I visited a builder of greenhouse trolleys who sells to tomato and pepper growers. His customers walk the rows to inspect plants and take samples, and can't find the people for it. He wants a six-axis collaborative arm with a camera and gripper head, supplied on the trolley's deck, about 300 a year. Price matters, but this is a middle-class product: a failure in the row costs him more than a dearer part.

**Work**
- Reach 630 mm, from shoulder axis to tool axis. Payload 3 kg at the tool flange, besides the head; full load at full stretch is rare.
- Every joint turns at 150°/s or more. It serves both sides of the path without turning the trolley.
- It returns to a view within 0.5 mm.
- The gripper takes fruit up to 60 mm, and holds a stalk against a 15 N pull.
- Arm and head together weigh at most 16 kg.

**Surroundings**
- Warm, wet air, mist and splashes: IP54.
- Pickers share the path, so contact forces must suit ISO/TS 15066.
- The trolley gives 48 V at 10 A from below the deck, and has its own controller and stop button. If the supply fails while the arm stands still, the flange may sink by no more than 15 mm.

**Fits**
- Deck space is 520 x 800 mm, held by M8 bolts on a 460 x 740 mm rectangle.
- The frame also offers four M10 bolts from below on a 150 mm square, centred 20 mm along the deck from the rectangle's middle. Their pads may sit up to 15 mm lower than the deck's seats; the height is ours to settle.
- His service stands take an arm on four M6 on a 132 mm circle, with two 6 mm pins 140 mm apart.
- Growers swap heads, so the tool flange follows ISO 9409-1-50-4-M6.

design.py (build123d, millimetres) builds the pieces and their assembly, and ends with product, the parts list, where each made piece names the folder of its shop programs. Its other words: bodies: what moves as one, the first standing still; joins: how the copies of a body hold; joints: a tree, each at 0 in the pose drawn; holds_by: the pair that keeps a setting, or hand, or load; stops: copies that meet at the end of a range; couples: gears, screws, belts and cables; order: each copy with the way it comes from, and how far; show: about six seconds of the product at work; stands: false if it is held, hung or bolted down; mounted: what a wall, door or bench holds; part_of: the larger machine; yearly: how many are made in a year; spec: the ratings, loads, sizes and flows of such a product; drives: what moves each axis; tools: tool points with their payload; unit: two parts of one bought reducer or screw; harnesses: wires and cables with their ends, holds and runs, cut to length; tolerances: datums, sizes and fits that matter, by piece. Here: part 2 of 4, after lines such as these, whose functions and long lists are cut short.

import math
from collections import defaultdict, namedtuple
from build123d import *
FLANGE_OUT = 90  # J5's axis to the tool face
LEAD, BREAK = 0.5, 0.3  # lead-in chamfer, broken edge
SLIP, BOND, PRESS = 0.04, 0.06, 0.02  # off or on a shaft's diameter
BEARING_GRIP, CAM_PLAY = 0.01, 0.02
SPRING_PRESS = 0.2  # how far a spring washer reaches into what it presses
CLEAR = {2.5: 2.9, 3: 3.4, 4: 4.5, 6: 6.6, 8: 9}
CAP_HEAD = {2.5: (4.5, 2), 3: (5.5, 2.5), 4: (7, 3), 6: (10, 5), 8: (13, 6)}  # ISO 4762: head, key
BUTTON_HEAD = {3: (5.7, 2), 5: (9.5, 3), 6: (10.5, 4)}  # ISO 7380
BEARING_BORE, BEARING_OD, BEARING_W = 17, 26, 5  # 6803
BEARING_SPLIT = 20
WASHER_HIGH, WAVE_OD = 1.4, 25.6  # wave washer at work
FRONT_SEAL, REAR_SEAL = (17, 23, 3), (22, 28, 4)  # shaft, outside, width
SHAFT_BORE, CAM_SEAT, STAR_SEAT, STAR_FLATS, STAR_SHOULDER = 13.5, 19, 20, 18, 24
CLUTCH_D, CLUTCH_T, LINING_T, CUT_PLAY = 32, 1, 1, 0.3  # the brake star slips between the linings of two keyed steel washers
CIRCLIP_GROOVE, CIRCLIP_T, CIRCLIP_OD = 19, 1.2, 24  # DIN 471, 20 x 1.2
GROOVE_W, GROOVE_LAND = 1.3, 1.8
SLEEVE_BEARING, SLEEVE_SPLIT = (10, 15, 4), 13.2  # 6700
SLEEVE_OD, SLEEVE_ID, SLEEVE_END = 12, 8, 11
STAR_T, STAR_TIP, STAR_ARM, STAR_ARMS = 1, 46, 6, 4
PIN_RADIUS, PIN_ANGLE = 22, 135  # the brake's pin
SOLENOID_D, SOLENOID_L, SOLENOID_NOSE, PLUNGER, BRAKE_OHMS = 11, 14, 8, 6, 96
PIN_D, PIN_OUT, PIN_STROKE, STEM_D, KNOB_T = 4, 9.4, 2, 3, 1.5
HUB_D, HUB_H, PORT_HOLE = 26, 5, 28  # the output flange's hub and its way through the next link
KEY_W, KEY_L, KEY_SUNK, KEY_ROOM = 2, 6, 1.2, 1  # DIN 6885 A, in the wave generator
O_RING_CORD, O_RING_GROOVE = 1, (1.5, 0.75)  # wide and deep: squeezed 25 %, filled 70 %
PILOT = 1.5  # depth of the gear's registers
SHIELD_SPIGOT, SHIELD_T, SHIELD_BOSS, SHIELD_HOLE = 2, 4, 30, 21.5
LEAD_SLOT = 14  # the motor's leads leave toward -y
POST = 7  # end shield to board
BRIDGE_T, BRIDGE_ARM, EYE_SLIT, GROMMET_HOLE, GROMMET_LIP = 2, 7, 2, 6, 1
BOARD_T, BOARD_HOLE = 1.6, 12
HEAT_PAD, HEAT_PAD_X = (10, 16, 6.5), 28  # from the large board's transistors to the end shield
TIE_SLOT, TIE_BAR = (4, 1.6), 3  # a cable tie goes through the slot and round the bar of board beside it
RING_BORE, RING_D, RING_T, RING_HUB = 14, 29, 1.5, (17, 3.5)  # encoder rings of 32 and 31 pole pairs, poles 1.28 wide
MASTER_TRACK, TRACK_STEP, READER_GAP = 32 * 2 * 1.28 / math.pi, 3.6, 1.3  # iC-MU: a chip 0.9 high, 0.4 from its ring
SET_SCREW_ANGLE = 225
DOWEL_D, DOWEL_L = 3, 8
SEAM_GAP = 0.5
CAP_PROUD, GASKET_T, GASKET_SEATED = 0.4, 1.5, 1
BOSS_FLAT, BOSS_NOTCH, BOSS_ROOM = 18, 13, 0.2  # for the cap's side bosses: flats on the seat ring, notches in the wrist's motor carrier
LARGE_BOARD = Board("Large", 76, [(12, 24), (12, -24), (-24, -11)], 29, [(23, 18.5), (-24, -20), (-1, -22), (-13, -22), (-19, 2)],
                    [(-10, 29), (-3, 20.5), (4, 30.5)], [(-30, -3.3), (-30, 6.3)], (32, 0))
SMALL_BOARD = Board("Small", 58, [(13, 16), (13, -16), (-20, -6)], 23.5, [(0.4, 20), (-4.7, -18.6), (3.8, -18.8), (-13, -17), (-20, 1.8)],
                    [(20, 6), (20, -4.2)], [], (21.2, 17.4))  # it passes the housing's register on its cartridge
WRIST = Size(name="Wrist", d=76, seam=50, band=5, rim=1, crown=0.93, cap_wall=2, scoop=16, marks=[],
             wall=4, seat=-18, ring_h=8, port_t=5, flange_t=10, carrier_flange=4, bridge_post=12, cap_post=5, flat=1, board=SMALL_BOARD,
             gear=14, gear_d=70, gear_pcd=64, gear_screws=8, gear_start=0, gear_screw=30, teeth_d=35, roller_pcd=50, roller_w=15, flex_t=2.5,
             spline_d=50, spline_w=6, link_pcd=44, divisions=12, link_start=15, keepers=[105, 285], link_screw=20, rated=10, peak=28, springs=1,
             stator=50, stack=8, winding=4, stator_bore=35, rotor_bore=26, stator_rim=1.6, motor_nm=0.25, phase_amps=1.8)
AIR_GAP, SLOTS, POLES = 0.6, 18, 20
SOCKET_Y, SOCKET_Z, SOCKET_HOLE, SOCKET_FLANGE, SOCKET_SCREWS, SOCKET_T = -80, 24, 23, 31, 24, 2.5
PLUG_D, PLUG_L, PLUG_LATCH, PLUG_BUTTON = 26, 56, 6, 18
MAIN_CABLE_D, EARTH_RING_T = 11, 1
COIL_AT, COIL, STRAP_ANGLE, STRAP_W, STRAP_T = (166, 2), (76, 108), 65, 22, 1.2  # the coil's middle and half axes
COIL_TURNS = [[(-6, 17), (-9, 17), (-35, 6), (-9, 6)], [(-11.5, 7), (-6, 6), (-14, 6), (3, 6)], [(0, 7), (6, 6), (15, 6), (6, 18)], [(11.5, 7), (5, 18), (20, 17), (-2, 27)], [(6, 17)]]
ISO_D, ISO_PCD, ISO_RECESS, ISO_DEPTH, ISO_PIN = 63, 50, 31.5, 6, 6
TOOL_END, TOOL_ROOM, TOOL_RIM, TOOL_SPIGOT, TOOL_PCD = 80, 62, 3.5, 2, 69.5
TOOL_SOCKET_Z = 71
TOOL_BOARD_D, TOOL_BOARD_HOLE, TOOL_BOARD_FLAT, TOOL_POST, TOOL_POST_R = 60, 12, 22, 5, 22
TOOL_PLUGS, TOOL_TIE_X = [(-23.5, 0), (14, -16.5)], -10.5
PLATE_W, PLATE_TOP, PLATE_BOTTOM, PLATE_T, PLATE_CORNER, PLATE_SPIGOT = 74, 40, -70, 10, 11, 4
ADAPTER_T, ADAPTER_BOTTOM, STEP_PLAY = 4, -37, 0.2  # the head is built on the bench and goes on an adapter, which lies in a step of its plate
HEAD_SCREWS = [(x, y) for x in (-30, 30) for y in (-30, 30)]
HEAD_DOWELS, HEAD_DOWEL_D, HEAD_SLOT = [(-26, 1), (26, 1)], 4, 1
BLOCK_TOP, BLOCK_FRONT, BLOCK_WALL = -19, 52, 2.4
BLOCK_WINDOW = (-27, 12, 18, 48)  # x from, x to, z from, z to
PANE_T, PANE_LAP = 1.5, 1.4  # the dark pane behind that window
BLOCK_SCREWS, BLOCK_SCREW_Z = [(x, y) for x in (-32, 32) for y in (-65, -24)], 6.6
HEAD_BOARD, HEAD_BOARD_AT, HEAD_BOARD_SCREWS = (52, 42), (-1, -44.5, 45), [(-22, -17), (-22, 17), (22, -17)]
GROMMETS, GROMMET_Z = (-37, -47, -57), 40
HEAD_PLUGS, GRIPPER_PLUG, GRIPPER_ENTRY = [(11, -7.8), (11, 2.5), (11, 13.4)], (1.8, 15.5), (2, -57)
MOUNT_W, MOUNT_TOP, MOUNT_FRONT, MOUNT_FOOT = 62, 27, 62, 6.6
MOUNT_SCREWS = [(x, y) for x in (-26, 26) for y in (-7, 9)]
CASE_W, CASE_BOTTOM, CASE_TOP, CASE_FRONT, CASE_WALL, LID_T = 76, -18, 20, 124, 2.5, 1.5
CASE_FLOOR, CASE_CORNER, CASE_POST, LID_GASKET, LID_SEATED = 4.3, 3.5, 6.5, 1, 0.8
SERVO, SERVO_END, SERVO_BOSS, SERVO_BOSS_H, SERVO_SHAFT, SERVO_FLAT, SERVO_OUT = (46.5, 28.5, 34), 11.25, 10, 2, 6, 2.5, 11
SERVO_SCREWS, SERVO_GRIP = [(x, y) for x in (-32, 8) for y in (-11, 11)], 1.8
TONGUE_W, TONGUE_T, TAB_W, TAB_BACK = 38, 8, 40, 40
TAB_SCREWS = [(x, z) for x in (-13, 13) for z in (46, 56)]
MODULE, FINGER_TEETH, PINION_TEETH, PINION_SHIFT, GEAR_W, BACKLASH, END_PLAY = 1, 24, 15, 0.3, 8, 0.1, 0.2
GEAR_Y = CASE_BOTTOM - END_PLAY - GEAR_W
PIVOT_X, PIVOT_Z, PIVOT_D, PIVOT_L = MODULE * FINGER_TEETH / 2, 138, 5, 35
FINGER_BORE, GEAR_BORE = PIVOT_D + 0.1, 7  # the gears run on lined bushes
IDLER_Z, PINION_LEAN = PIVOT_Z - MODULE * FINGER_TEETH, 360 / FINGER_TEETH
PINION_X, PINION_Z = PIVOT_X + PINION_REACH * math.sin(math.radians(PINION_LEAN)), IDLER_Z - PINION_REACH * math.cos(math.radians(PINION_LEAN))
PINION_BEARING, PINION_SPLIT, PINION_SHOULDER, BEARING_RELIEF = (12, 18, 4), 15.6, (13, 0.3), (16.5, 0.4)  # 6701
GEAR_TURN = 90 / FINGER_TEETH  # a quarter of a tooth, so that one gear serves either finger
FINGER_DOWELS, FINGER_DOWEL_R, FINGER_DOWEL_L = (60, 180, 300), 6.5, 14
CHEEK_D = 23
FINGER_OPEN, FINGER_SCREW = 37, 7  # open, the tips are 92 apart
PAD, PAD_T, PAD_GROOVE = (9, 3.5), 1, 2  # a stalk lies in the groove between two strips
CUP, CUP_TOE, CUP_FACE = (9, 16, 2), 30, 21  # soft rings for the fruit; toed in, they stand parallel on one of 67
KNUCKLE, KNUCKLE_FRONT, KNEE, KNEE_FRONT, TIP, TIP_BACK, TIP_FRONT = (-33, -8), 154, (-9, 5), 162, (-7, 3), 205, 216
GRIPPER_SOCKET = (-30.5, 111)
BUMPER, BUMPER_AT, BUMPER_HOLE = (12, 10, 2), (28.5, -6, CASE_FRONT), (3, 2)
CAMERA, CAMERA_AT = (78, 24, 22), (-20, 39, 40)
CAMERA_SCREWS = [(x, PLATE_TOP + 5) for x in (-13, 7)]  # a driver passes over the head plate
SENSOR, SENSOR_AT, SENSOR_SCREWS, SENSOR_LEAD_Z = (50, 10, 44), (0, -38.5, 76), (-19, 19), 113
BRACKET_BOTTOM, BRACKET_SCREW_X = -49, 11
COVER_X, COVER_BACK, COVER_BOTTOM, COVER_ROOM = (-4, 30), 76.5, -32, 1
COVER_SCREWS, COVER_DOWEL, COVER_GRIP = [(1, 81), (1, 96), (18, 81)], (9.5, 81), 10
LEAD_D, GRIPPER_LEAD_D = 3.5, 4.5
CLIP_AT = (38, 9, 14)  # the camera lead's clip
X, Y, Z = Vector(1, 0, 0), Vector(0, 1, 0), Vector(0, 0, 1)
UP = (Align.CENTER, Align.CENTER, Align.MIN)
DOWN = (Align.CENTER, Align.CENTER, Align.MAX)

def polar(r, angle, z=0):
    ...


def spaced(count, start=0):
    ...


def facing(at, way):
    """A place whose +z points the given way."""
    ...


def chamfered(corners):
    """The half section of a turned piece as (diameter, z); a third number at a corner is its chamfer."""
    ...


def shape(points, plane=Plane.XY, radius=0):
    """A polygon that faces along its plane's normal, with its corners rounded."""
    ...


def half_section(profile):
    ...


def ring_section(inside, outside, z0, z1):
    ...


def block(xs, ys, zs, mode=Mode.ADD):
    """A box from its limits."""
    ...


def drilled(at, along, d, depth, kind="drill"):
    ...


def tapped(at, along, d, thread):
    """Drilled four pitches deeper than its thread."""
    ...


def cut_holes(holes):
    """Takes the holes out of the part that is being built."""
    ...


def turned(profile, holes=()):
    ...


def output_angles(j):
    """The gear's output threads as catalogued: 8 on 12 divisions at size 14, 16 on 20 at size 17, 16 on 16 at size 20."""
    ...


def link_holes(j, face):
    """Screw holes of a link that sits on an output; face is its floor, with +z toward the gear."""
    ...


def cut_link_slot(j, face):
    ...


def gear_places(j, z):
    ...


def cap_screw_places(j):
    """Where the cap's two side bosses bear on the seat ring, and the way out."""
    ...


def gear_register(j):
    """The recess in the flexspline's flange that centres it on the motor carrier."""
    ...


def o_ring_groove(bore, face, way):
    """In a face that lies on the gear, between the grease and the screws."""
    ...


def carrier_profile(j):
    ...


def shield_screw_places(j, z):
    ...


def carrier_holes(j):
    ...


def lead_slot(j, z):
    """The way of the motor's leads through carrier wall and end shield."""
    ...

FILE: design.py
def make_motor_carrier(j):
    with BuildPart() as carrier:
        revolve(half_section(carrier_profile(j)), Axis.Z)
        revolve(o_ring_groove(j.rear_ring, j.flex_back, 1), Axis.Z, mode=Mode.SUBTRACT)
        extrude(lead_slot(j, j.winding_top - 2), amount=20, mode=Mode.SUBTRACT)
        if j is WRIST:
            with BuildSketch(*(Plane(at - out * BOSS_ROOM, out, -Z) for at, out in cap_screw_places(j))):
                RectangleRounded(BOSS_NOTCH, BOSS_NOTCH, 1.5, align=(Align.MIN, Align.CENTER))
            extrude(amount=j.ring_h + j.carrier_flange, mode=Mode.SUBTRACT)
        cut_holes(carrier_holes(j))
    return carrier.part


def shield_profile(j):
    """The rear bearing is bonded in it: it takes the wave generator's thrust both ways, 110 N at most, and so keeps the encoder's gap."""
    spigot, outside, bore, front = j.stator - SLIP, j.carrier_d - 0.4, BEARING_OD + BOND / 2, j.carrier_end - SHIELD_SPIGOT
    return chamfered([(bore, front, BREAK), (spigot, front, BREAK), (spigot, j.carrier_end), (outside, j.carrier_end), (outside, j.shield_top, BREAK),
                      (SHIELD_BOSS, j.shield_top), (SHIELD_BOSS, j.shield_top + 2, LEAD), (SHIELD_HOLE, j.shield_top + 2, BREAK), (SHIELD_HOLE, j.shield_top), (bore, j.shield_top)])


def shield_holes(j):
    through = SHIELD_T + SHIELD_SPIGOT
    return [*(drilled(p, -Z, 2.7, SHIELD_T) for p in shield_screw_places(j, j.shield_top)), *(tapped((*p, j.shield_top), -Z, 3, through) for p in j.board.posts),
            tapped(polar(PIN_RADIUS, PIN_ANGLE, j.shield_top), -Z, SOLENOID_NOSE, through)]


def make_end_shield(j):
    with BuildPart() as shield:
        revolve(half_section(shield_profile(j)), Axis.Z)
        extrude(lead_slot(j, j.carrier_end - SHIELD_SPIGOT), amount=20, mode=Mode.SUBTRACT)
        cut_holes(shield_holes(j))
    return shield.part


def cam_back(j):
    return j.spline_front + j.spline_w + 2


def shaft_profile(j):
    tip, journal, cam, rotor = j.front_seal - 0.5, BEARING_BORE + BEARING_GRIP, CAM_SEAT - CAM_PLAY, j.stack_z - 2
    seat, groove, star, end = j.rotor_bore - BOND, j.circlip_z + CIRCLIP_T - GROOVE_W, STAR_SEAT - SLIP, BEARING_BORE - BOND
    nest, nest_floor = SLEEVE_BEARING[1] + BOND / 2, j.shaft_end - SLEEVE_BEARING[2]
    return chamfered([(SHAFT_BORE, tip), (journal, tip, LEAD), (journal, j.front_bearing + BEARING_W), (cam, j.front_bearing + BEARING_W, BREAK), (cam, cam_back(j)),
                      (REAR_SEAL[0], cam_back(j), LEAD), (REAR_SEAL[0], rotor - 1.5), (j.rotor_bore + 3, rotor - 1.5), (j.rotor_bore + 3, rotor), (seat, rotor),
                      (seat, rotor + j.stack + 4, BREAK), (STAR_SHOULDER, rotor + j.stack + 4), (STAR_SHOULDER, j.shim_z), (star, j.shim_z), (star, groove), (CIRCLIP_GROOVE, groove),
                      (CIRCLIP_GROOVE, groove + GROOVE_W), (star, groove + GROOVE_W), (star, j.rear_bearing, BREAK), (journal, j.rear_bearing), (journal, j.rear_bearing + BEARING_W - 0.5),
                      (end, j.rear_bearing + BEARING_W), (end, j.shaft_end, BREAK), (nest, j.shaft_end, BREAK), (nest, nest_floor), (SHAFT_BORE, nest_floor)])


def key_seat(j):
    return Plane((CAM_SEAT / 2 - KEY_SUNK, 0, j.key_z), Z, X)


def make_cam_key():
    with BuildPart() as key:
        with BuildSketch():
            SlotOverall(KEY_L, KEY_W)
        extrude(amount=KEY_W)
    return key.part


def make_rotor_shaft(j):
    with BuildPart() as shaft:
        revolve(half_section(shaft_profile(j)), Axis.Z)
        with BuildSketch(key_seat(j)):
            SlotOverall(KEY_L, KEY_W)
        extrude(amount=KEY_W, mode=Mode.SUBTRACT)
        for side in (1, -1):  # flats that drive the clutch washers
            block((side * STAR_FLATS / 2, side * STAR_SEAT), (-STAR_SEAT, STAR_SEAT), (j.shim_z, j.rear_bearing), Mode.SUBTRACT)
    return shaft.part


def sleeve_profile(j):
    """Bonded in the output flange. Its turned journal slides in the bearing in the rotor shaft and carries the output encoder's ring above the board."""
    front, back, end, shoulder = j.out - HUB_H, j.ring_z + RING_T + RING_HUB[1], SLEEVE_END - BOND, j.front_seal - 1
    journal, neck = SLEEVE_BEARING[0] - SLIP / 2, j.shaft_end - SLEEVE_BEARING[2] - 1
    return chamfered([(SLEEVE_ID, front, 0.8), (end, front, 0.2), (end, shoulder), (SLEEVE_OD, shoulder), (SLEEVE_OD, neck, 0.2), (journal, neck), (journal, back, 0.2), (SLEEVE_ID, back, BREAK)])


def make_cable_sleeve(j):
    return turned(sleeve_profile(j))


def make_brake_star():
    """Each rotor is shimmed on a torque gauge until its star slips at 0.2 N m a spring, within 4 %: 101, 61 and 20 N m at the joints, 1.8 times gravity at the shoulder
    and under the gears' peaks. That takes 22 N a spring at friction 0.35 on radius 13; the shims give 16 to 35 N, for friction from 0.48 down to 0.22.
    The star is light, since the pin stops it dead: 0.065 J at full speed, a blow of 1 kN, 950 MPa in the hardened pin."""
    with BuildPart() as star:
        with BuildSketch():
            Circle(CLUTCH_D / 2)
            with PolarLocations(STAR_TIP / 4, STAR_ARMS):
                RectangleRounded(STAR_TIP / 2, STAR_ARM, 1)
            fillet([v for v in vertices() if abs(math.hypot(v.X, v.Y) - CLUTCH_D / 2) < 0.1], 2)
            Circle((STAR_SEAT + CUT_PLAY) / 2, mode=Mode.SUBTRACT)
        extrude(amount=STAR_T)
    return star.part


def make_clutch_washer():
    with BuildPart() as washer:
        Cylinder(CLUTCH_D / 2, CLUTCH_T, align=UP)
        with BuildSketch():
            Circle((STAR_SEAT + CUT_PLAY) / 2)
            Rectangle(STAR_FLATS + CUT_PLAY, CLUTCH_D, mode=Mode.INTERSECT)
        extrude(amount=CLUTCH_T, mode=Mode.SUBTRACT)
    return washer.part


def make_drive_board(board):
    with BuildPart() as card:
        with BuildSketch():
            Circle(board.d / 2)
            Circle(BOARD_HOLE / 2, mode=Mode.SUBTRACT)
            with Locations(*board.posts):
                Circle(1.6, mode=Mode.SUBTRACT)
            with Locations(polar(PIN_RADIUS + 10, PIN_ANGLE)):
                SlotCenterToCenter(20, SOLENOID_D + 2, rotation=PIN_ANGLE, mode=Mode.SUBTRACT)
            with Locations((0, -board.notch - 10)):
                RectangleRounded(LEAD_SLOT + 2, 20, 2, mode=Mode.SUBTRACT)
            if board is SMALL_BOARD:
                with PolarLocations(board.d / 2 - TIE_BAR - TIE_SLOT[1] / 2, 1, X.get_angle(Vector(board.hold))):
                    SlotOverall(*TIE_SLOT, rotation=90, mode=Mode.SUBTRACT)
        extrude(amount=BOARD_T)
    return card.part


def make_cable_bridge(board):
    """Stands on the cap's posts. Its grommet grips the bus on the joint's axis, so that the wires neither touch the turning sleeve's mouth nor twist in their plugs.
    Eyes and grommets are slit, and go round the finished harness."""
    eyes = [(0, 0), board.hold] if board is LARGE_BOARD else [(0, 0)]
    with BuildPart() as bridge:
        with BuildSketch():
            for end in board.posts[:2] + eyes[1:]:
                SlotCenterPoint(Vector(end) / 2, end, BRIDGE_ARM)
            with Locations(*eyes):
                Circle(GROMMET_HOLE / 2 + 2)
                Circle(GROMMET_HOLE / 2, mode=Mode.SUBTRACT)
            with Locations(*(Vector(eye) + X * side * GROMMET_HOLE / 2 for eye, side in zip(eyes, (-1, 1)))):
                Rectangle(GROMMET_HOLE, EYE_SLIT, mode=Mode.SUBTRACT)
            with Locations(*board.posts[:2]):
                Circle(1.6, mode=Mode.SUBTRACT)
        extrude(amount=BRIDGE_T)
    return bridge.part


# ---- Bought units of the cartridge

def make_flexspline(j):
    """Hat type: toothed sleeve, diaphragm and bolted flange."""
    sleeve, skin = j.teeth_d - 0.2, j.flex_back - PILOT - 0.2
    return turned([(sleeve - 1, j.spline_front + 0.5), (sleeve, j.spline_front + 0.5), (sleeve, skin - 0.4), (j.roller_pcd + 2, skin - 0.4), (j.roller_pcd + 2, j.flex_front), (j.gear_d, j.flex_front),
                   (j.gear_d, j.flex_back), (gear_register(j), j.flex_back), (gear_register(j), skin), (sleeve - 1, skin)], [drilled(p, Z, 3.5, j.flex_t) for p in gear_places(j, j.flex_front)])


def spline_places(j):
    return [polar(j.link_pcd / 2, a, j.spline_front) for a in output_angles(j)]


def make_circular_spline(j):
    return turned(chamfered([(j.teeth_d, j.spline_front), (j.spline_d, j.spline_front, BREAK), (j.spline_d, j.spline_back), (j.teeth_d, j.spline_back)]),
                  [drilled(p, Z, 3, j.spline_w) for p in spline_places(j)])


def puller_holes(j):
    return [drilled(polar((CAM_SEAT + j.teeth_d - 8.3) / 4, a, j.spline_front + 0.5), Z, 2 if j is WRIST else 3, 5, "flat") for a in (90, 270)]


def make_wave_generator(j):
    """The cam with its thin ball bearing, drawn round. It slides on by hand against the shaft's shoulder, so that it keeps its shape and no force passes the rotor's bearings.
    The key drives it; a retaining compound that lets go at 100 C takes its thrust, and two threads take a puller."""
    front, back, outside = j.spline_front + 0.5, j.spline_back, j.teeth_d - 1.3
    with BuildPart() as cam:
        revolve(half_section([(CAM_SEAT, front), (outside - 7, front), (outside - 7, front + 1), (outside - 2, front + 1), (outside - 2, front), (outside, front), (outside, back), (outside - 2, back),
                              (outside - 2, back - 1), (outside - 7, back - 1), (outside - 7, cam_back(j)), (CAM_SEAT + 0.6, cam_back(j)), (CAM_SEAT, cam_back(j) - BREAK)]), Axis.Z)
        block((0, CAM_SEAT / 2 + KEY_ROOM), (-KEY_W / 2, KEY_W / 2), (front, cam_back(j)), Mode.SUBTRACT)
        cut_holes(puller_holes(j))
    return cam.part


def make_output_bearing_inner(j):
    return turned([(j.teeth_d + 2, j.spline_back), (j.roller_pcd - 0.05, j.spline_back), (j.roller_pcd - 0.05, j.flex_front - 0.5), (j.teeth_d + 2, j.flex_front - 0.5)])


def make_output_bearing_outer(j):
    front = j.spline_back + 1
    return turned(chamfered([(j.roller_pcd, front), (j.gear_d, front, BREAK), (j.gear_d, j.flex_front), (j.roller_pcd, j.flex_front)]), [drilled(p, Z, 3.5, j.roller_w) for p in gear_places(j, front)])


def stator_slots(j):
    inner, outer = j.stator_bore / 2 + 1.5, j.stator / 2 - 3
    with BuildSketch(Plane.XY.offset(j.stack_z)) as slots, PolarLocations((inner + outer) / 2, SLOTS):
        Rectangle(outer - inner, j.stator / 14)
    return slots.sketch


def make_stator_stack(j):
    with BuildPart() as stack:
        revolve(half_section(chamfered([(j.stator_bore, j.stack_z), (j.stator, j.stack_z, BREAK), (j.stator, j.stack_z + j.stack), (j.stator_bore, j.stack_z + j.stack)])), Axis.Z)
        with Locations((0, 0, j.stack_z)), PolarLocations(j.stator_bore / 2, SLOTS):
            Box(4, 1.2, j.stack, align=UP, mode=Mode.SUBTRACT)
        extrude(stator_slots(j), amount=j.stack, mode=Mode.SUBTRACT)
    return stack.part


def make_stator_windings(j):
    inside, outside = j.stator_bore + 2.6, j.stator - 2 * j.stator_rim
    with BuildPart() as windings:
        for root, end in ((j.stack_z, j.stack_z - j.winding), (j.stack_z + j.stack, j.winding_top)):
            revolve(half_section(chamfered([(inside, root), (outside, root), (outside, end, 1), (inside, end, 1)])), Axis.Z)
            with Locations((0, 0, end)), PolarLocations((inside + outside) / 4, SLOTS):
                Box((outside - inside) / 2 + 2, 0.9, 1.5 * j.winding, mode=Mode.SUBTRACT)
        extrude(stator_slots(j), amount=j.stack)
    return windings.part


def make_hall_board(j):
    """Joins the coils, and holds three Hall sensors beside the magnets."""
    with BuildPart() as card:
        revolve(ring_section(j.stator_bore + 0.8, j.stator - 4, j.winding_top, j.winding_top + 1.2), Axis.Z)
        with Locations((0, 0, j.winding_top + 1.2)), PolarLocations(j.stator_bore / 2 + 0.65, 3, 78, 36):
            Box(1, 2.8, j.winding + 1, align=DOWN)
        block((-6, 6), (2 - j.stator / 2, 5 - j.stator / 2), (j.winding_top, j.winding_top + 2.5))
    return card.part


def make_magnet_rotor(j):
    outside, front = j.stator_bore - 2 * AIR_GAP, j.stack_z - 2
    with BuildPart() as rotor:
        revolve(half_section(chamfered([(j.rotor_bore, front, BREAK), (outside, front), (outside, front + j.stack + 4), (j.rotor_bore, front + j.stack + 4)])), Axis.Z)
        with Locations((0, 0, front)), PolarLocations(outside / 2, POLES):
            Box(4, 0.5, j.stack + 4, align=UP, mode=Mode.SUBTRACT)
    return rotor.part


def make_ring(inside, outside, width, edge=BREAK):
    """Bushes, washers and plain rings."""
    return turned(chamfered([(inside, 0, edge), (outside, 0, edge), (outside, width, edge), (inside, width, edge)]))


def make_flat_ring(inside, outside, thickness):
    return turned([(inside, 0), (outside, 0), (outside, thickness), (inside, thickness)])


def make_heat_pad():
    with BuildPart() as pad:
        Box(*HEAT_PAD, align=UP)
    return pad.part


def make_o_ring(bore):
    with BuildPart() as ring:
        Torus((bore + O_RING_CORD) / 2, O_RING_CORD / 2)
    return ring.part


def make_bearing_ring(seat, track, width):
    """One ring of a ball bearing, from its seat to where it meets the other; the balls are drawn as one rib on the outer ring."""
    rib = [(track, width), (track, width - 1.3), (track - 1.6, width - 1.6), (track - 1.6, 1.6), (track, 1.3), (track, 0)]
    return turned(chamfered([(seat, 0, BREAK), (seat, width, BREAK), *rib]))


def make_lip_seal(shaft, outside, width):
    return turned(chamfered([(shaft + 1, 0), (outside + 0.1, 0, BREAK), (outside + 0.1, width, BREAK), (outside - 2, width), (outside - 2, 1), (shaft + 2.4, 1), (shaft + 1.4, width), (shaft, width), (shaft, width - 0.6)]))


def make_wave_washer(bore, thickness, high):
    wave = (high + SPRING_PRESS - thickness) / 2
    edges = [Edge.make_spline([polar(d / 2, a, wave + wave * math.cos(math.radians(3 * a))) for a in spaced(36)], periodic=True) for d in (bore, WAVE_OD)]
    with BuildPart() as washer:
        extrude(Face.make_surface_from_curves(*edges), amount=thickness, dir=Z)
    return washer.part


def make_circlip():
    with BuildPart() as clip:
        with BuildSketch():
            Circle(CIRCLIP_OD / 2)
            with Locations((-2.6, 11.5), (2.6, 11.5)):
                Circle(2)
                Circle(1, mode=Mode.SUBTRACT)
            Circle(CIRCLIP_GROOVE / 2, mode=Mode.SUBTRACT)
            Rectangle(1.6, CIRCLIP_OD, align=(Align.CENTER, Align.MIN), mode=Mode.SUBTRACT)
        extrude(amount=CIRCLIP_T)
    return clip.part


def make_brake_solenoid():
    """Tubular, with an M8 x 1 nose and a guide at each end; its spring drives the pin out, between the star's arms, when the current is off.
    The spring's 0.25 N is eight times the pin's weight. The coil is wound for 12 V: 48 V for 50 ms give 620 ampere-turns and 1.4 N across the stroke, 0.9 N when hot,
    while the motor eases the star off the pin; a duty of a quarter then holds it in."""
    guide, stem, room, core = PIN_D + 0.05, STEM_D + 0.05, PLUNGER + 0.1, 1 + PIN_STROKE + PLUNGER
    return turned(chamfered([(guide, -SHIELD_T + 0.2), (SOLENOID_NOSE, -SHIELD_T + 0.2, BREAK), (SOLENOID_NOSE, 0), (SOLENOID_D, 0), (SOLENOID_D, SOLENOID_L, LEAD),
                             (stem, SOLENOID_L), (stem, core), (room, core), (room, 1), (guide, 1)]))


def make_brake_pin():
    """Drawn in by its coil or, with the cap off and no power, by the knob on its stem."""
    foot, knob = 1 + PIN_STROKE, SOLENOID_L + PIN_STROKE + KNOB_T
    return turned(chamfered([(0, -PIN_OUT), (PIN_D, -PIN_OUT, BREAK), (PIN_D, foot), (PLUNGER, foot), (PLUNGER, foot + PLUNGER), (STEM_D, foot + PLUNGER),
                             (STEM_D, knob), (PLUNGER, knob), (PLUNGER, knob + KNOB_T, LEAD), (0, knob + KNOB_T)]))


def make_dowel(d, length):
    """ISO 2338 m6 for an H7 hole, at its nominal size"""
    return turned(chamfered([(0, 0), (d, 0, BREAK), (d, length, BREAK), (0, length)]))


def make_motor_encoder_ring():
    """Its hub bears on the rear bearing's inner ring, at z = 0; its tracks face the board from below."""
    top = POST - READER_GAP
    under, hub = top - RING_T, BEARING_SPLIT - 0.5
    return turned([(BEARING_BORE, 0), (hub, 0), (hub, under), (RING_D, under), (RING_D, top), (RING_BORE, top), (RING_BORE, under), (BEARING_BORE, under)])


SET_SCREW = drilled(polar((SLEEVE_BEARING[0] - SLIP / 2) / 2 + 4, SET_SCREW_ANGLE, RING_T + RING_HUB[1] / 2), -polar(1, SET_SCREW_ANGLE), 2, 4, "flat")


def make_output_encoder_ring():
    """Its tracks, at z = 0, face the board from above. It is set on a 0.4 feeler and clamped by its screw."""
    bore, hub, top = SLEEVE_BEARING[0], RING_HUB[0], RING_T + RING_HUB[1]
    return turned(chamfered([(bore, 0, BREAK), (RING_D, 0), (RING_D, RING_T), (hub, RING_T), (hub, top, BREAK), (bore, top)]), [SET_SCREW])


# ================================================================ Fasteners and connectors

def make_screw(standard, d, length):
    """ISO 4762 cap screw, ISO 7380 button head or a pan-head screw for plastics."""
    head, key, high = {"ISO4762": (*CAP_HEAD.get(d, (0, 0)), d), "ISO7380": (*BUTTON_HEAD.get(d, (0, 0)), 0.55 * d), "TAPPING": (1.93 * d, 0.6 * d, 0.8 * d)}[standard]
    crown = [(head, high, 0.08 * d)] if standard == "ISO4762" else [(head, 0.2 * high), (0.82 * head, 0.65 * high), (0.5 * head, high)]
    with BuildPart() as screw:
        revolve(half_section(chamfered([(0, -length), (d, -length, 0.1 * d), (d, 0), (head, 0), *crown, (0, high)])), Axis.Z)
        with BuildSketch(Plane.XY.offset(high)):
            RegularPolygon(key / 2, 6, major_radius=False)
        extrude(amount=-0.55 * high, mode=Mode.SUBTRACT)
    return screw.part


def make_set_screw(d, length):
    """ISO 4026."""
    with BuildPart() as screw:
        revolve(half_section(chamfered([(0, -length), (d, -length, 0.1 * d), (d, 0), (0, 0)])), Axis.Z)
        with BuildSketch():
            RegularPolygon(0.225 * d, 6, major_radius=False)
        extrude(amount=-0.75 * d, mode=Mode.SUBTRACT)
    return screw.part


def standoff_thread(length):
    return min(length - 1, 8)


def make_standoff(length, stud=6):
    """M3 male-female, 5.5 across flats, standing on z = 0."""
    with BuildPart() as post:
        with BuildSketch():
            RegularPolygon(2.75, 6, major_radius=False)
        extrude(amount=length)
        Cylinder(1.5, stud, align=DOWN)
        with Locations((0, 0, length)):
            Cylinder(1.5, standoff_thread(length), align=DOWN, mode=Mode.SUBTRACT)
    return post.part


def make_base_socket():
    """Square-flanged panel socket; +z points out of the panel."""
    with BuildPart() as socket:
        with BuildSketch():
            RectangleRounded(SOCKET_FLANGE, SOCKET_FLANGE, 2.5)
            with GridLocations(SOCKET_SCREWS, SOCKET_SCREWS, 2, 2):
                Circle(CLEAR[3] / 2, mode=Mode.SUBTRACT)
        extrude(amount=SOCKET_T)
        Cylinder(SOCKET_HOLE / 2 - 0.3, 14, align=DOWN)
        Cylinder(10, SOCKET_T + 12, align=UP)
        block((-3, 3), (-3.6, -2.2), (-36, -14))  # tab for a cable tie
    return socket.part


def plug_foot(z, mode=Mode.ADD):
    """The T-shaped foot by which latch and button sit in the plug's shell"""
    block((-2, 2), (12.5, 14), (z - 2, z + 2), mode)
    block((-4, 4), (11.5, 12.5), (z - 2, z + 2), mode)


def make_base_plug():
    with BuildPart() as plug:
        revolve(half_section(chamfered([(20, 0), (PLUG_D - 1, 0), (PLUG_D - 1, 26), (PLUG_D - 3, 28), (PLUG_D - 3, 31), (PLUG_D, 31, 1), (PLUG_D, 47), (PLUG_D - 3, 53),
                                        (MAIN_CABLE_D + 5, PLUG_L), (0, PLUG_L), (0, 12), (20, 12)])), Axis.Z)
        extrude(shape([(-8, 0), (8, 0), (7, 24), (-7, 24)], Plane.XZ.offset(-10.2), 2), amount=-3.8)
        with Locations((0, 0, 40)), PolarLocations(PLUG_D / 2, 6, 30):  # finger flats on the gland nut
            Box(1.6, 12, 11, mode=Mode.SUBTRACT)
        for z in (PLUG_LATCH, PLUG_BUTTON):
            plug_foot(z, Mode.SUBTRACT)
    return plug.part


def make_plug_latch():
    with BuildPart() as latch:
        extrude(shape([(-7.5, 0.5), (7.5, 0.5), (5, 12), (-5, 12)], Plane.XZ.offset(-14), 1), amount=-1.2)
        plug_foot(PLUG_LATCH)
    return latch.part


def make_plug_button():
    with BuildPart() as button:
        with BuildSketch(Plane.XZ.offset(-14)), Locations((0, PLUG_BUTTON)):
            SlotOverall(11, 6.5)
        extrude(amount=-1.5)
        plug_foot(PLUG_BUTTON)
    return button.part


def make_m8_socket():
    """IEC 61076-2-104, screwed into its panel from the front."""
    with BuildPart() as socket:
        with BuildSketch():
            RegularPolygon(5, 6, major_radius=False)
        extrude(amount=3)
        Cylinder(4, 7, align=DOWN)
        with Locations((0, 0, 3)):
            Cylinder(2.75, 6, align=DOWN, mode=Mode.SUBTRACT)
    return socket.part


def make_m8_coupling():
    return turned(chamfered([(0, -3), (5.5, -3), (5.5, 3), (9.5, 3, LEAD), (9.5, 7), (8.5, 7.5), (9.5, 8), (9.5, 13, LEAD), (0, 13)]))


def make_m8_boot():
    return turned([(0, 13), (9, 13), (8.5, 28), (6, 40), (0, 40)])

def make_m8_angled_plug():
    with BuildPart() as plug:
        revolve(half_section(chamfered([(0, -3), (5.5, -3), (5.5, 3), (9.5, 3), (9.5, 15, 1.5), (0, 15)])), Axis.Z)
        with Locations(facing((0, 0, 10), -Y)):
            Cone(3.5, 2.75, 16, align=UP)
    return plug.part


def make_cable_strap():
    """Wound round the five strands of the coil."""
    strands = shape([COIL_TURNS[k][0] for k in (0, 1, 3, 4)])
    with BuildPart() as strap:
        for room, mode in ((MAIN_CABLE_D / 2 + 0.3 + STRAP_T, Mode.ADD), (MAIN_CABLE_D / 2 + 0.3, Mode.SUBTRACT)):
            extrude(Face(strands.wire().offset_2d(room)), amount=STRAP_W / 2, both=True, mode=mode)
    return strap.part


def make_grommet(bore, hole, wall):
    lip = hole + 2.5
    return turned([(bore, -GROMMET_LIP), (lip, -GROMMET_LIP), (lip, 0), (hole, 0), (hole, wall), (lip, wall), (lip, wall + GROMMET_LIP), (bore, wall + GROMMET_LIP)])


def make_slit_grommet(bore):
    ring = make_grommet(bore, GROMMET_HOLE, BRIDGE_T)
    with BuildPart() as grommet:
        add(ring)
        chamfer(grommet.edges().filter_by(GeomType.CIRCLE).group_by(SortBy.RADIUS)[0], 0.8)
        block((0, GROMMET_HOLE), (-0.05, 0.05), (-GROMMET_LIP, BRIDGE_T + GROMMET_LIP), Mode.SUBTRACT)
    return grommet.part


# ================================================================ Tool flange, in J6's frame

TOOL_FLOOR = WRIST.out - WRIST.port_t
TOOL_FLAT = WRIST.r - 1
TOOL_POSTS = [polar(TOOL_POST_R, a, TOOL_FLOOR) for a in (135, 225, 315)]


def tool_body_profile():
    j, face, skirt = WRIST, -WRIST.mouth - SEAM_GAP, -WRIST.mouth - WRIST.band
    return chamfered([(TOOL_ROOM, -TOOL_END, BREAK), (j.d, -TOOL_END, BREAK), (j.d, skirt), (j.band_seat, skirt), (j.band_seat, face, BREAK), (j.flange_d, face, LEAD), (j.flange_d, j.out),
                      (PORT_HOLE, j.out, LEAD), (PORT_HOLE, TOOL_FLOOR, LEAD), (TOOL_ROOM, TOOL_FLOOR)])


def tool_screw_places(z):
    return [polar(TOOL_PCD / 2, a, z) for a in spaced(6, 30)]


def tool_body_holes():
    socket = Vector(TOOL_FLAT, 0, -TOOL_SOCKET_Z)
    return [*link_holes(WRIST, Plane.XY.offset(WRIST.out)), *(tapped(p, Z, 3, 7.5) for p in tool_screw_places(-TOOL_END)), *(tapped(p, Z, 3, WRIST.port_t) for p in TOOL_POSTS),
            drilled(socket + X, -X, 13, 1, "flat"), tapped(socket, -X, 8, 7)]


def make_tool_body():
    with BuildPart() as body:
        revolve(half_section(tool_body_profile()), Axis.Z)
        cut_holes(tool_body_holes())
        cut_link_slot(WRIST, Plane.XY.offset(WRIST.out))
    return body.part


def tool_flange_profile():
    rim, back, spigot = -TOOL_END - TOOL_RIM, TOOL_SPIGOT - TOOL_END, TOOL_ROOM - SLIP
    return chamfered([(ISO_RECESS, -FLANGE_OUT, LEAD), (ISO_D, -FLANGE_OUT, LEAD), (ISO_D, rim), (WRIST.d, rim, BREAK), (WRIST.d, -TOOL_END), (spigot, -TOOL_END), (spigot, back, LEAD),
                      (0, back), (0, ISO_DEPTH - FLANGE_OUT), (ISO_RECESS, ISO_DEPTH - FLANGE_OUT)])


def tool_flange_holes():
    through = FLANGE_OUT - TOOL_END + TOOL_SPIGOT
    return [*(tapped(polar(ISO_PCD / 2, a, -FLANGE_OUT), Z, 6, through) for a in spaced(4, 45)), drilled(polar(ISO_PCD / 2, 270, -FLANGE_OUT), Z, ISO_PIN, 9, "ream"),
            *(drilled(p, Z, CLEAR[3], TOOL_RIM) for p in tool_screw_places(-TOOL_END - TOOL_RIM))]


def make_tool_flange():
    return turned(tool_flange_profile(), tool_flange_holes())


def make_tool_board():
    with BuildPart() as card:
        with BuildSketch():
            Circle(TOOL_BOARD_D / 2)
            Circle(TOOL_BOARD_HOLE / 2, mode=Mode.SUBTRACT)
            with Locations((TOOL_BOARD_FLAT + 10, 0)):
                RectangleRounded(20, 14, 2, mode=Mode.SUBTRACT)
            with Locations((TOOL_TIE_X, 0)), GridLocations(0, TIE_BAR + TIE_SLOT[1], 1, 2):
                SlotOverall(*TIE_SLOT, mode=Mode.SUBTRACT)
            with Locations(*[(p.X, -p.Y) for p in TOOL_POSTS]):
                Circle(1.6, mode=Mode.SUBTRACT)
        extrude(amount=BOARD_T)
    return card.part


# ================================================================ Head

def level(y):
    """A plane across the head at this height, with (x, z) as its coordinates; its normal points down."""
    return Plane.XZ.offset(-y)


def plate_outline(bottom=PLATE_BOTTOM):
    half, top, corner = PLATE_W / 2, PLATE_TOP, PLATE_CORNER
    return shape([(-half, bottom), (half, bottom), (half, top - corner), (half - corner, top), (corner - half, top), (-half, top - corner)], radius=2)


def adapter_holes():
    through = lambda p, d, kind="drill": drilled((*tuple(p)[:2], ADAPTER_T), -Z, d, ADAPTER_T + 1, kind)
    return [*(through(polar(ISO_PCD / 2, a), CLEAR[6]) for a in spaced(4, 45)), *(through(p, CLEAR[4]) for p in HEAD_SCREWS), through(HEAD_DOWELS[0], HEAD_DOWEL_D, "ream")]


def adapter_slots(inset=0):
    """The flange's pin and the plate's second dowel only clock: their slots point at the spigot and at the first dowel."""
    with BuildSketch() as slots:
        for at, d, angle in (((0, ISO_PCD / 2), ISO_PIN, 90), (HEAD_DOWELS[1], HEAD_DOWEL_D, 0)):
            with Locations(at):
                SlotCenterToCenter(HEAD_SLOT, d + SLIP - 2 * inset, angle)
    return slots.sketch


def make_head_adapter():
    with BuildPart() as adapter:
        extrude(plate_outline(ADAPTER_BOTTOM), amount=ADAPTER_T)
        Cylinder((ISO_RECESS - SLIP) / 2, PLATE_SPIGOT, align=DOWN)  # ISO 9409-1 spigot
        chamfer(adapter.edges().sort_by(Axis.Z)[0], BREAK)
        extrude(adapter_slots(), amount=ADAPTER_T, mode=Mode.SUBTRACT)
        cut_holes(adapter_holes())
    return adapter.part


def plate_holes():
    back = lambda y: ADAPTER_T * (y > ADAPTER_BOTTOM)
    return [*(drilled(polar(ISO_PCD / 2, a, ADAPTER_T), Z, 11.5, 4, "flat") for a in spaced(4, 45)), *(drilled((*p, PLATE_T), -Z, HEAD_DOWEL_D, PLATE_T - ADAPTER_T + 1, "ream") for p in HEAD_DOWELS),
            *(tapped((*p, PLATE_T), -Z, 4, PLATE_T - ADAPTER_T) for p in MOUNT_SCREWS + HEAD_SCREWS), *(drilled((*p, PLATE_T), -Z, CLEAR[3], PLATE_T) for p in BLOCK_SCREWS),
            *(drilled((x, y, back(y)), Z, 6, BLOCK_SCREW_Z - back(y), "flat") for x, y in BLOCK_SCREWS), drilled((*GRIPPER_ENTRY, PLATE_T), -Z, CLEAR[6], PLATE_T)]


def make_head_plate():
    with BuildPart() as plate:
        extrude(plate_outline(), amount=PLATE_T)
        block((-PLATE_W, PLATE_W), (ADAPTER_BOTTOM - STEP_PLAY, PLATE_TOP), (0, ADAPTER_T), Mode.SUBTRACT)
        cut_holes(plate_holes())
    return plate.part


def head_board_posts():
    return [Vector(HEAD_BOARD_AT) + Vector(x, -y) for x, y in HEAD_BOARD_SCREWS]


def make_head_block():
    """The box round the head's board, with a window underneath for the aerial. Its lugs bear on the plate, and leave the gasket its room."""
    half, wall = PLATE_W / 2, BLOCK_WALL
    with BuildPart() as box:
        block((-half, half), (PLATE_BOTTOM, BLOCK_TOP), (PLATE_T + GASKET_SEATED, BLOCK_FRONT))
        chamfer(box.edges().filter_by(Axis.Z) + box.edges().group_by(Axis.Z)[-1], 1)
        block((wall - half, half - wall), (PLATE_BOTTOM + wall, BLOCK_TOP - wall), (PLATE_T, BLOCK_FRONT - wall), Mode.SUBTRACT)
        for x, y in BLOCK_SCREWS:  # lugs that run out into the side walls
            side = math.copysign(1, x)
            foot, inner, outer = PLATE_T + GASKET_SEATED, x - 3.2 * side, side * (half - 1)
            lug = [(inner, foot), (outer, foot), (outer, foot + 20), (inner, foot + 11)]
            extrude(shape(lug, level(y)), amount=4, both=True)
        with Locations(*((*p, PLATE_T) for p in BLOCK_SCREWS)):
            Cylinder(2.5, GASKET_SEATED, align=UP)
        with Locations(*head_board_posts()):
            Cylinder(3.2, BLOCK_FRONT - HEAD_BOARD_AT[2] - 1, align=UP)
        block(BLOCK_WINDOW[:2], (PLATE_BOTTOM, PLATE_BOTTOM + wall), BLOCK_WINDOW[2:], Mode.SUBTRACT)
        cut_holes([*(drilled((*p, PLATE_T), Z, 2.5, 10.6, "flat") for p in BLOCK_SCREWS), *(drilled(p, Z, 1.9, 5.6, "flat") for p in head_board_posts()),
                   *(drilled((half, y, GROMMET_Z), -X, GROMMET_HOLE, wall, "flat") for y in GROMMETS)])
    return box.part


def make_block_gasket():
    with BuildPart() as gasket:
        with BuildSketch():
            RectangleRounded(PLATE_W, BLOCK_TOP - PLATE_BOTTOM, 2)
            RectangleRounded(PLATE_W - 2 * BLOCK_WALL, BLOCK_TOP - PLATE_BOTTOM - 2 * BLOCK_WALL, 2, mode=Mode.SUBTRACT)
        extrude(amount=GASKET_T)
    return gasket.part


def make_block_pane():
    left, right, back, front = BLOCK_WINDOW
    with BuildPart() as pane:
        with BuildSketch():
            RectangleRounded(right - left + 2 * PANE_LAP, front - back + 2 * PANE_LAP, 1)
        extrude(amount=PANE_T)
    return pane.part


def make_head_board():
    with BuildPart() as card:
        with BuildSketch():
            RectangleRounded(*HEAD_BOARD, 2)
            with Locations(*HEAD_BOARD_SCREWS):
                Circle(1.25, mode=Mode.SUBTRACT)
        extrude(amount=BOARD_T)
    return card.part


def mount_dowel_holes():
    return [drilled((*p, PLATE_T), Z, HEAD_DOWEL_D, MOUNT_FOOT + 1, "ream") for p in HEAD_DOWELS]


def make_head_mount():
    """Stands on the head plate; carries the gripper in front, the camera on top and a clip for the camera's lead."""
    half, floor = MOUNT_W / 2, CASE_BOTTOM + TONGUE_T
    back, top = CAMERA_AT[2], CAMERA_SCREWS[0][1] + 4
    with BuildPart() as mount:
        block((-half, half), (floor - 2, MOUNT_TOP), (PLATE_T, PLATE_T + MOUNT_FOOT))
        block((-TAB_W / 2, TAB_W / 2), (floor, MOUNT_TOP), (PLATE_T, MOUNT_FRONT))
        block((3 - TAB_W / 2, TAB_W / 2 - 3), (floor + 5, MOUNT_TOP - 3), (PLATE_T + MOUNT_FOOT, MOUNT_FRONT), Mode.SUBTRACT)
        upstand = shape([(MOUNT_TOP, back - 22), (top - 10, back - 4), (top, back - 4), (top, back), (MOUNT_TOP, back)], Plane.YZ.offset(-TAB_W / 2))
        extrude(upstand, amount=TAB_W - 2)
        with BuildSketch(level(CLIP_AT[1] + 7)):
            with Locations((CLIP_AT[0], CLIP_AT[2])):
                Circle(LEAD_D / 2 + 2.2)
            with Locations((half - 1, PLATE_T)):
                Rectangle(CLIP_AT[0] - half + 1, CLIP_AT[2] - PLATE_T + 2, align=(Align.MIN, Align.MIN))
            with Locations((CLIP_AT[0], CLIP_AT[2])):
                Circle(LEAD_D / 2, mode=Mode.SUBTRACT)
                Rectangle(LEAD_D - 0.8, 6, align=(Align.CENTER, Align.MIN), mode=Mode.SUBTRACT)
        extrude(amount=14)
        cut_holes([*(drilled((*p, PLATE_T), Z, CLEAR[4], MOUNT_FOOT, "flat") for p in MOUNT_SCREWS), *mount_dowel_holes(),
                   *(h for x, z in TAB_SCREWS for h in (drilled((x, floor, z), Y, CLEAR[3], 5, "flat"), drilled((x, MOUNT_TOP, z), -Y, 6.5, 3, "flat"))),
                   *(drilled((*p, back), -Z, CLEAR[3], 4, "flat") for p in CAMERA_SCREWS)])
    return mount.part


def case_outline(y):
    """The gripper case from above, with the tongue for the pivots in front and the tab behind."""
    right = [(TAB_W / 2, TAB_BACK), (TAB_W / 2, MOUNT_FRONT), (CASE_W / 2, MOUNT_FRONT), (CASE_W / 2, CASE_FRONT), (TONGUE_W / 2, CASE_FRONT), (TONGUE_W / 2, PIVOT_Z + 7)]
    return shape(right + [(-x, z) for x, z in right[::-1]], level(y), CASE_CORNER)


def case_walls(y):
    return shape([(-CASE_W / 2, MOUNT_FRONT), (CASE_W / 2, MOUNT_FRONT), (CASE_W / 2, CASE_FRONT), (-CASE_W / 2, CASE_FRONT)], level(y), CASE_CORNER)


def case_pocket(y):
    """Round the servo, with a bay for the socket; the thick front wall holds the idler's pin."""
    half, back, front, bay = CASE_W / 2 - CASE_WALL, MOUNT_FRONT + CASE_POST, IDLER_Z - PIVOT_D / 2 - 2, CASE_FRONT - CASE_POST
    return shape([(-half, back), (half, back), (half, front), (3, front), (-12, bay), (-half, bay)], level(y), 7.5)


LID_SCREWS = [(x, z) for x in (-30, 0, 30) for z in (MOUNT_FRONT + CASE_POST / 2, CASE_FRONT - CASE_POST / 2)]
BRACKET_SCREWS = [(x, MOUNT_FRONT + CASE_POST / 2) for x in (-BRACKET_SCREW_X, BRACKET_SCREW_X)]
MOTOR_SCREWS = [(PINION_X + x, PINION_Z + z) for x, z in SERVO_SCREWS]


def pinion_seats():
    """For the pinion's bearings: through the case's floor, and in the cover, with a relief under the inner ring."""
    bore, deep = PINION_BEARING[1] + BOND / 2, PINION_BEARING[2] + PINION_SHOULDER[1] - END_PLAY
    sunk = lambda d, depth: drilled((PINION_X, COVER_FLOOR, PINION_Z), -Y, d, depth, "flat")
    return drilled((PINION_X, CASE_BOTTOM, PINION_Z), Y, bore, CASE_FLOOR + 0.5, "flat"), sunk(bore, deep), sunk(BEARING_RELIEF[0], deep + BEARING_RELIEF[1])


def case_holes():
    under = lambda p: (p[0], CASE_BOTTOM, p[1])
    return [*(drilled(under((x, PIVOT_Z)), Y, PIVOT_D - PRESS, TONGUE_T + 1, "ream") for x in (-PIVOT_X, PIVOT_X)), *(tapped(under(p), Y, 3, TONGUE_T) for p in TAB_SCREWS),
            drilled(under((PIVOT_X, IDLER_Z)), Y, PIVOT_D - PRESS, 13, "ream"),
            *(h for p in MOTOR_SCREWS for h in (drilled(under(p), Y, CLEAR[2.5], CASE_FLOOR), drilled(under(p), Y, 5, CASE_FLOOR - SERVO_GRIP, "flat"))),
            *(tapped(under(p), Y, 3, CASE_FLOOR) for p in COVER_SCREWS), drilled(under(COVER_DOWEL), Y, DOWEL_D, CASE_FLOOR + 1, "ream"),
            tapped(under(GRIPPER_SOCKET), Y, 8, CASE_FLOOR), *(tapped(under(p), Y, 3, 10) for p in BRACKET_SCREWS),
            *(tapped((x, CASE_TOP, z), -Y, 3, 7.5) for x, z in LID_SCREWS)]


def make_gripper_case():
    with BuildPart() as case:
        extrude(case_outline(CASE_BOTTOM + TONGUE_T), amount=TONGUE_T)
        extrude(case_walls(CASE_TOP), amount=CASE_TOP - CASE_BOTTOM - TONGUE_T)
        extrude(case_pocket(CASE_TOP), amount=CASE_TOP - CASE_BOTTOM - CASE_FLOOR, mode=Mode.SUBTRACT)
        cut_holes([*case_holes(), pinion_seats()[0]])
    return case.part


COVER_FLOOR = GEAR_Y - END_PLAY
COVER_POCKETS = [((PIVOT_X, IDLER_Z), MODULE * (FINGER_TEETH / 2 + 1) + COVER_ROOM), ((PINION_X, PINION_Z), MODULE * (PINION_TEETH / 2 + 1 + PINION_SHIFT) + COVER_ROOM)]


def cover_outline():
    return shape([(COVER_X[0], COVER_BACK), (COVER_X[1], COVER_BACK), (COVER_X[1], CASE_FRONT), (COVER_X[0], CASE_FRONT)], level(CASE_BOTTOM), 1)


def cover_holes():
    top, high = lambda p: (p[0], CASE_BOTTOM, p[1]), CASE_BOTTOM - COVER_BOTTOM
    return [drilled((PIVOT_X, COVER_FLOOR, IDLER_Z), -Y, PIVOT_D + PRESS, COVER_FLOOR - COVER_BOTTOM + 1, "ream"), drilled(top(COVER_DOWEL), -Y, DOWEL_D + PRESS, DOWEL_L / 2 + 1, "ream"),
            *(drilled(top(p), -Y, CLEAR[3], high) for p in COVER_SCREWS), *(drilled((x, COVER_BOTTOM, z), Y, 6, high - COVER_GRIP, "flat") for x, z in COVER_SCREWS)]


def make_gear_cover():
    """Carries the pinion's outer bearing and the far end of the idler's pin; it keeps the grease in the teeth and leaves out of them."""
    with BuildPart() as cover:
        extrude(cover_outline(), amount=CASE_BOTTOM - COVER_BOTTOM)
        with BuildSketch(level(CASE_BOTTOM)):
            for at, radius in COVER_POCKETS:
                with Locations(at):
                    Circle(radius)
        extrude(amount=CASE_BOTTOM - COVER_FLOOR, mode=Mode.SUBTRACT)
        cut_holes([*cover_holes(), *pinion_seats()[1:]])
    return cover.part


def lid_holes():
    return [drilled((x, CASE_TOP, z), Y, CLEAR[3], LID_SEATED + LID_T) for x, z in LID_SCREWS]


def make_gripper_lid():
    with BuildPart() as lid:
        extrude(case_walls(CASE_TOP + LID_SEATED + LID_T), amount=LID_T)
        cut_holes(lid_holes())
    return lid.part


def make_lid_gasket():
    with BuildPart() as gasket:
        extrude(case_walls(CASE_TOP + LID_GASKET), amount=LID_GASKET)
        extrude(case_pocket(CASE_TOP + LID_GASKET), amount=LID_GASKET, mode=Mode.SUBTRACT)
        cut_holes(lid_holes())
    return gasket.part


def gear_outline(teeth, shift=0):
    """Involute, 20 degrees, with a tooth on +x."""
    pitch = MODULE * teeth / 2
    base, tip, root = pitch * math.cos(math.radians(20)), pitch + (1 + shift) * MODULE, pitch - (1.25 - shift) * MODULE
    unroll = lambda r: math.degrees(math.tan(math.acos(base / r)) - math.acos(base / r))
    half = lambda r: 90 / teeth + math.degrees((shift * MODULE * math.tan(math.radians(20)) - BACKLASH / 2) / pitch) + unroll(pitch) - unroll(r)
    with BuildSketch() as outline:
        with BuildLine():
            for a in spaced(teeth):
                for side in (-1, 1):
                    Line(polar(root, a + side * half(base)), polar(base, a + side * half(base)))
                    ThreePointArc(*(polar(r, a + side * half(r)) for r in (base, pitch, tip)))
                ThreePointArc(*(polar(tip, a + side * half(tip)) for side in (-1, 0, 1)))
                Line(polar(root, a + half(base)), polar(root, a + 360 / teeth - half(base)))
        make_face()
    return outline.sketch


def finger_gear_holes():
    """Three dowels carry the finger's torque, with 9 MPa on its plastic at the peak; the screw only keeps it on. A third gear is the idler."""
    return [tapped(polar(FINGER_SCREW, -GEAR_TURN, GEAR_W), -Z, 3, GEAR_W), *(drilled(polar(FINGER_DOWEL_R, a - GEAR_TURN, GEAR_W), -Z, DOWEL_D - PRESS, GEAR_W + 1, "ream") for a in FINGER_DOWELS)]


def make_finger_gear():
    with BuildPart() as gear:
        extrude(gear_outline(FINGER_TEETH), amount=GEAR_W)
        Cylinder(GEAR_BORE / 2, GEAR_W, align=UP, mode=Mode.SUBTRACT)
        chamfer(gear.edges(Select.LAST).filter_by(GeomType.CIRCLE).filter_by(lambda e: e.is_closed).sort_by(Axis.Z)[-1], BREAK)
        cut_holes(finger_gear_holes())
    return gear.part


def pinion_profile(outside):
    """A journal on either side of the teeth. The first is pressed into its bearing and has a recess for the servo's boss; the cover's bearing slides onto the second."""
    (bore, _, width), (shoulder, high), recess = PINION_BEARING, PINION_SHOULDER, SERVO_BOSS + END_PLAY
    tight, loose, end = bore + BEARING_GRIP, bore - SLIP / 2, high + width
    return chamfered([(0, SERVO_BOSS_H - end), (recess, SERVO_BOSS_H - end), (recess, -end), (tight, -end, BREAK), (tight, -high), (shoulder, -high), (shoulder, 0), (outside, 0), (outside, GEAR_W),
                      (shoulder, GEAR_W), (shoulder, GEAR_W + high), (loose, GEAR_W + high), (loose, GEAR_W + end, BREAK), (0, GEAR_W + end)])


def make_pinion():
    """Its two ball bearings take the teeth's 210 N, 340 N at peak; the servo's shaft lies in it with play and gives only torque."""
    with BuildPart() as pinion:
        extrude(gear_outline(PINION_TEETH, PINION_SHIFT), amount=GEAR_W)
        revolve(half_section(pinion_profile(MODULE * (PINION_TEETH - 3))), Axis.Z)
        with BuildSketch():  # for the servo's 6 mm D shaft
            Circle((SERVO_SHAFT + 2 * SLIP) / 2)
            with Locations((SERVO_FLAT + SLIP, 0)):
                Rectangle(2, SERVO_SHAFT, align=(Align.MIN, Align.CENTER), mode=Mode.SUBTRACT)
        extrude(amount=2 * GEAR_W, both=True, mode=Mode.SUBTRACT)
    return pinion.part


def finger_dowel_places(side, y):
    return [Vector(side * PIVOT_X, y, PIVOT_Z) + (Z * FINGER_DOWEL_R).rotate(Axis.Y, a) for a in FINGER_DOWELS]


def finger_holes(side):
    pivot, cheek = Vector(side * PIVOT_X, KNUCKLE[0], PIVOT_Z), GEAR_Y - KNUCKLE[0] + 1
    return [drilled(pivot, Y, FINGER_BORE, KNEE[1] - KNUCKLE[0]), *(drilled(p, Y, DOWEL_D, cheek, "ream") for p in finger_dowel_places(side, KNUCKLE[0])),
            drilled(pivot + Z * FINGER_SCREW, Y, CLEAR[3], cheek), drilled(pivot + Z * FINGER_SCREW, Y, 6.2, 2, "flat")]


def on_cup_face(back):
    """(x, z) on the right finger's toed-in face, so far behind the tip."""
    return PAD_T + back * math.sin(math.radians(CUP_TOE)), TIP_BACK - back * math.cos(math.radians(CUP_TOE))


def make_finger(side):
    """Knuckle round the gear, knee, curved arm with its tip, and the rib below; side is 1 on the right."""
    plan = lambda y, *points: shape([(side * x, z) for x, z in points], level(y), 0.8)
    with BuildPart() as finger:
        extrude(plan(KNUCKLE[1], (7, 130), (19, 130), (27.5, 135), (27.5, KNUCKLE_FRONT), (8, KNUCKLE_FRONT)), amount=KNUCKLE[1] - KNUCKLE[0])
        extrude(plan(KNUCKLE[0] + 8, (5.5, 140), (15, 140), (15, KNUCKLE_FRONT + 3), (5.5, KNUCKLE_FRONT + 3)), amount=8)
        extrude(plan(KNEE[1], (7.5, 131), (18, 131), (31, 137), (31, KNEE_FRONT), (18, KNEE_FRONT), (7.5, 144)), amount=KNEE[1] - KNEE[0])
        extrude(plan(TIP[1], (12, 150), (23, 150), (21, 185), (16.5, TIP_FRONT), (PAD_T, TIP_FRONT), on_cup_face(0), on_cup_face(CUP_FACE)), amount=TIP[1] - TIP[0])
        extrude(plan(TIP[0] + 1, on_cup_face(0), (10, TIP_BACK), (17, 186), (15, 153), (9, 153), on_cup_face(CUP_FACE)), amount=10)
        with Locations(facing((side * PIVOT_X, GEAR_Y, PIVOT_Z), Y)):  # the cheek under the gear, and room for gear and tongue
            Cylinder(CHEEK_D / 2, GEAR_Y - KNUCKLE[0], align=DOWN)
            Cylinder(MODULE * (FINGER_TEETH + 2) / 2 + 0.5, CASE_BOTTOM + TONGUE_T + END_PLAY - GEAR_Y, align=UP, mode=Mode.SUBTRACT)
        block((0, side * CASE_W / 2), (GEAR_Y, CASE_BOTTOM + TONGUE_T + END_PLAY), (CASE_FRONT, PIVOT_Z - 2), Mode.SUBTRACT)
        cut_holes(finger_holes(side))
    return finger.part


def make_finger_pad():
    with BuildPart() as pad:
        with BuildSketch():
            RectangleRounded(*PAD, 1)
        extrude(amount=PAD_T)
    return pad.part


def make_fruit_cup():
    bore, outside, thickness = CUP
    with BuildPart() as cup:
        revolve(ring_section(bore, outside, 0, thickness), Axis.Z)
    return cup.part


def make_sensor_bracket():
    half, back = SENSOR[0] / 2, SENSOR_AT[2]
    with BuildPart() as bracket:
        block((-half, half + 4), (BRACKET_BOTTOM, CASE_BOTTOM), (MOUNT_FRONT, back))
        block((half + 0.4, half + 4), (SENSOR_AT[1] - 7, SENSOR_AT[1] + 6), (back, back + SENSOR[2]))
        extrude(shape([(half + 4, back + 22), (half + 12, back + 31), (half + 12, back + SENSOR[2]), (half + 4, back + SENSOR[2])], level(SENSOR_AT[1] + 6)), amount=13)
        cut_holes([*(drilled((x, BRACKET_BOTTOM, z), Y, CLEAR[3], CASE_BOTTOM - BRACKET_BOTTOM) for x, z in BRACKET_SCREWS),
                   *(drilled((x, SENSOR_AT[1], MOUNT_FRONT), Z, CLEAR[3], back - MOUNT_FRONT, "flat") for x in SENSOR_SCREWS),
                   drilled((half, SENSOR_AT[1], SENSOR_LEAD_Z), X, LEAD_D + 1.5, 13)])
    return bracket.part


# ---- Bought units of the head

def make_gripper_motor():
    """A bus servo; the shaft leaves the face z = 0 toward +z"""
    with BuildPart() as motor:
        with BuildSketch(), Locations((SERVO_END - SERVO[0] / 2, 0)):
            RectangleRounded(*SERVO[:2], 3)
        extrude(amount=-SERVO[2])
        Cylinder((SERVO_BOSS - SLIP) / 2, SERVO_BOSS_H, align=UP)
        cut_holes([drilled((0, 0, SERVO_BOSS_H), -Z, SERVO_SHAFT + SLIP, 14, "flat"), *(drilled(p, -Z, 2.5, 6, "flat") for p in SERVO_SCREWS)])
    return motor.part


def make_gripper_motor_shaft():
    with BuildPart() as shaft:
        revolve(half_section(chamfered([(0, -12), (SERVO_SHAFT, -12), (SERVO_SHAFT, SERVO_OUT, BREAK), (0, SERVO_OUT)])), Axis.Z)
        block((SERVO_FLAT, SERVO_SHAFT), (-SERVO_SHAFT, SERVO_SHAFT), (SERVO_BOSS_H, SERVO_OUT), Mode.SUBTRACT)
    return shaft.part


def make_finger_bumper():
    with BuildPart() as bumper:
        Box(*BUMPER, align=UP)
        fillet(bumper.edges().group_by(Axis.Z)[-1], 0.6)
        cut_holes([drilled((BUMPER_HOLE[0], 0), Z, BUMPER_HOLE[1], BUMPER[2])])
    return bumper.part


CAMERA_THREADS = [Vector(x - CAMERA_AT[0], y - CAMERA_AT[1]) for x, y in CAMERA_SCREWS]


def make_camera():
    """Round-ended stereo camera; its back is z = 0."""
    with BuildPart() as camera:
        with BuildSketch():
            SlotOverall(*CAMERA[:2])
        extrude(amount=CAMERA[2])
        fillet(camera.edges().group_by(Axis.Z)[-1], 1)
        with BuildSketch(Plane.XY.offset(CAMERA[2])):
            SlotOverall(CAMERA[0] - 6, CAMERA[1] - 6)
        extrude(amount=-1.5, mode=Mode.SUBTRACT)
        cut_holes([drilled(p, Z, 3, 5, "flat") for p in CAMERA_THREADS])
    return camera.part


def make_camera_window():
    with BuildPart() as window:
        with BuildSketch(Plane.XY.offset(CAMERA[2])):
            SlotOverall(CAMERA[0] - 6, CAMERA[1] - 6)
        extrude(amount=-1.5)
        cut_holes([drilled((x, 0, CAMERA[2]), -Z, d, 0.5, "flat") for x, d in ((-25, 8), (-12, 6), (4, 9), (25, 8))])
    return window.part


def make_range_sensor():
    with BuildPart() as sensor:
        Box(*SENSOR, align=UP)
        chamfer(sensor.edges().filter_by(Axis.Y), 1)
        cut_holes([*(drilled((x, 0, 0), Z, 3, 7, "flat") for x in SENSOR_SCREWS), *(drilled((x, 0, SENSOR[2]), -Z, 6, 0.5, "flat") for x in (-14, 14))])
    return sensor.part


# ================================================================ Pieces

WHITE, BLACK, GREY = "#e4e4dc paint", "#1e1e20 anodised aluminium", "#5a5e61"
BAR, CASTING = "aluminium 6061-T6", "aluminium A356"  # the foundry treats the castings to T6 before they are machined
PIECES = {}
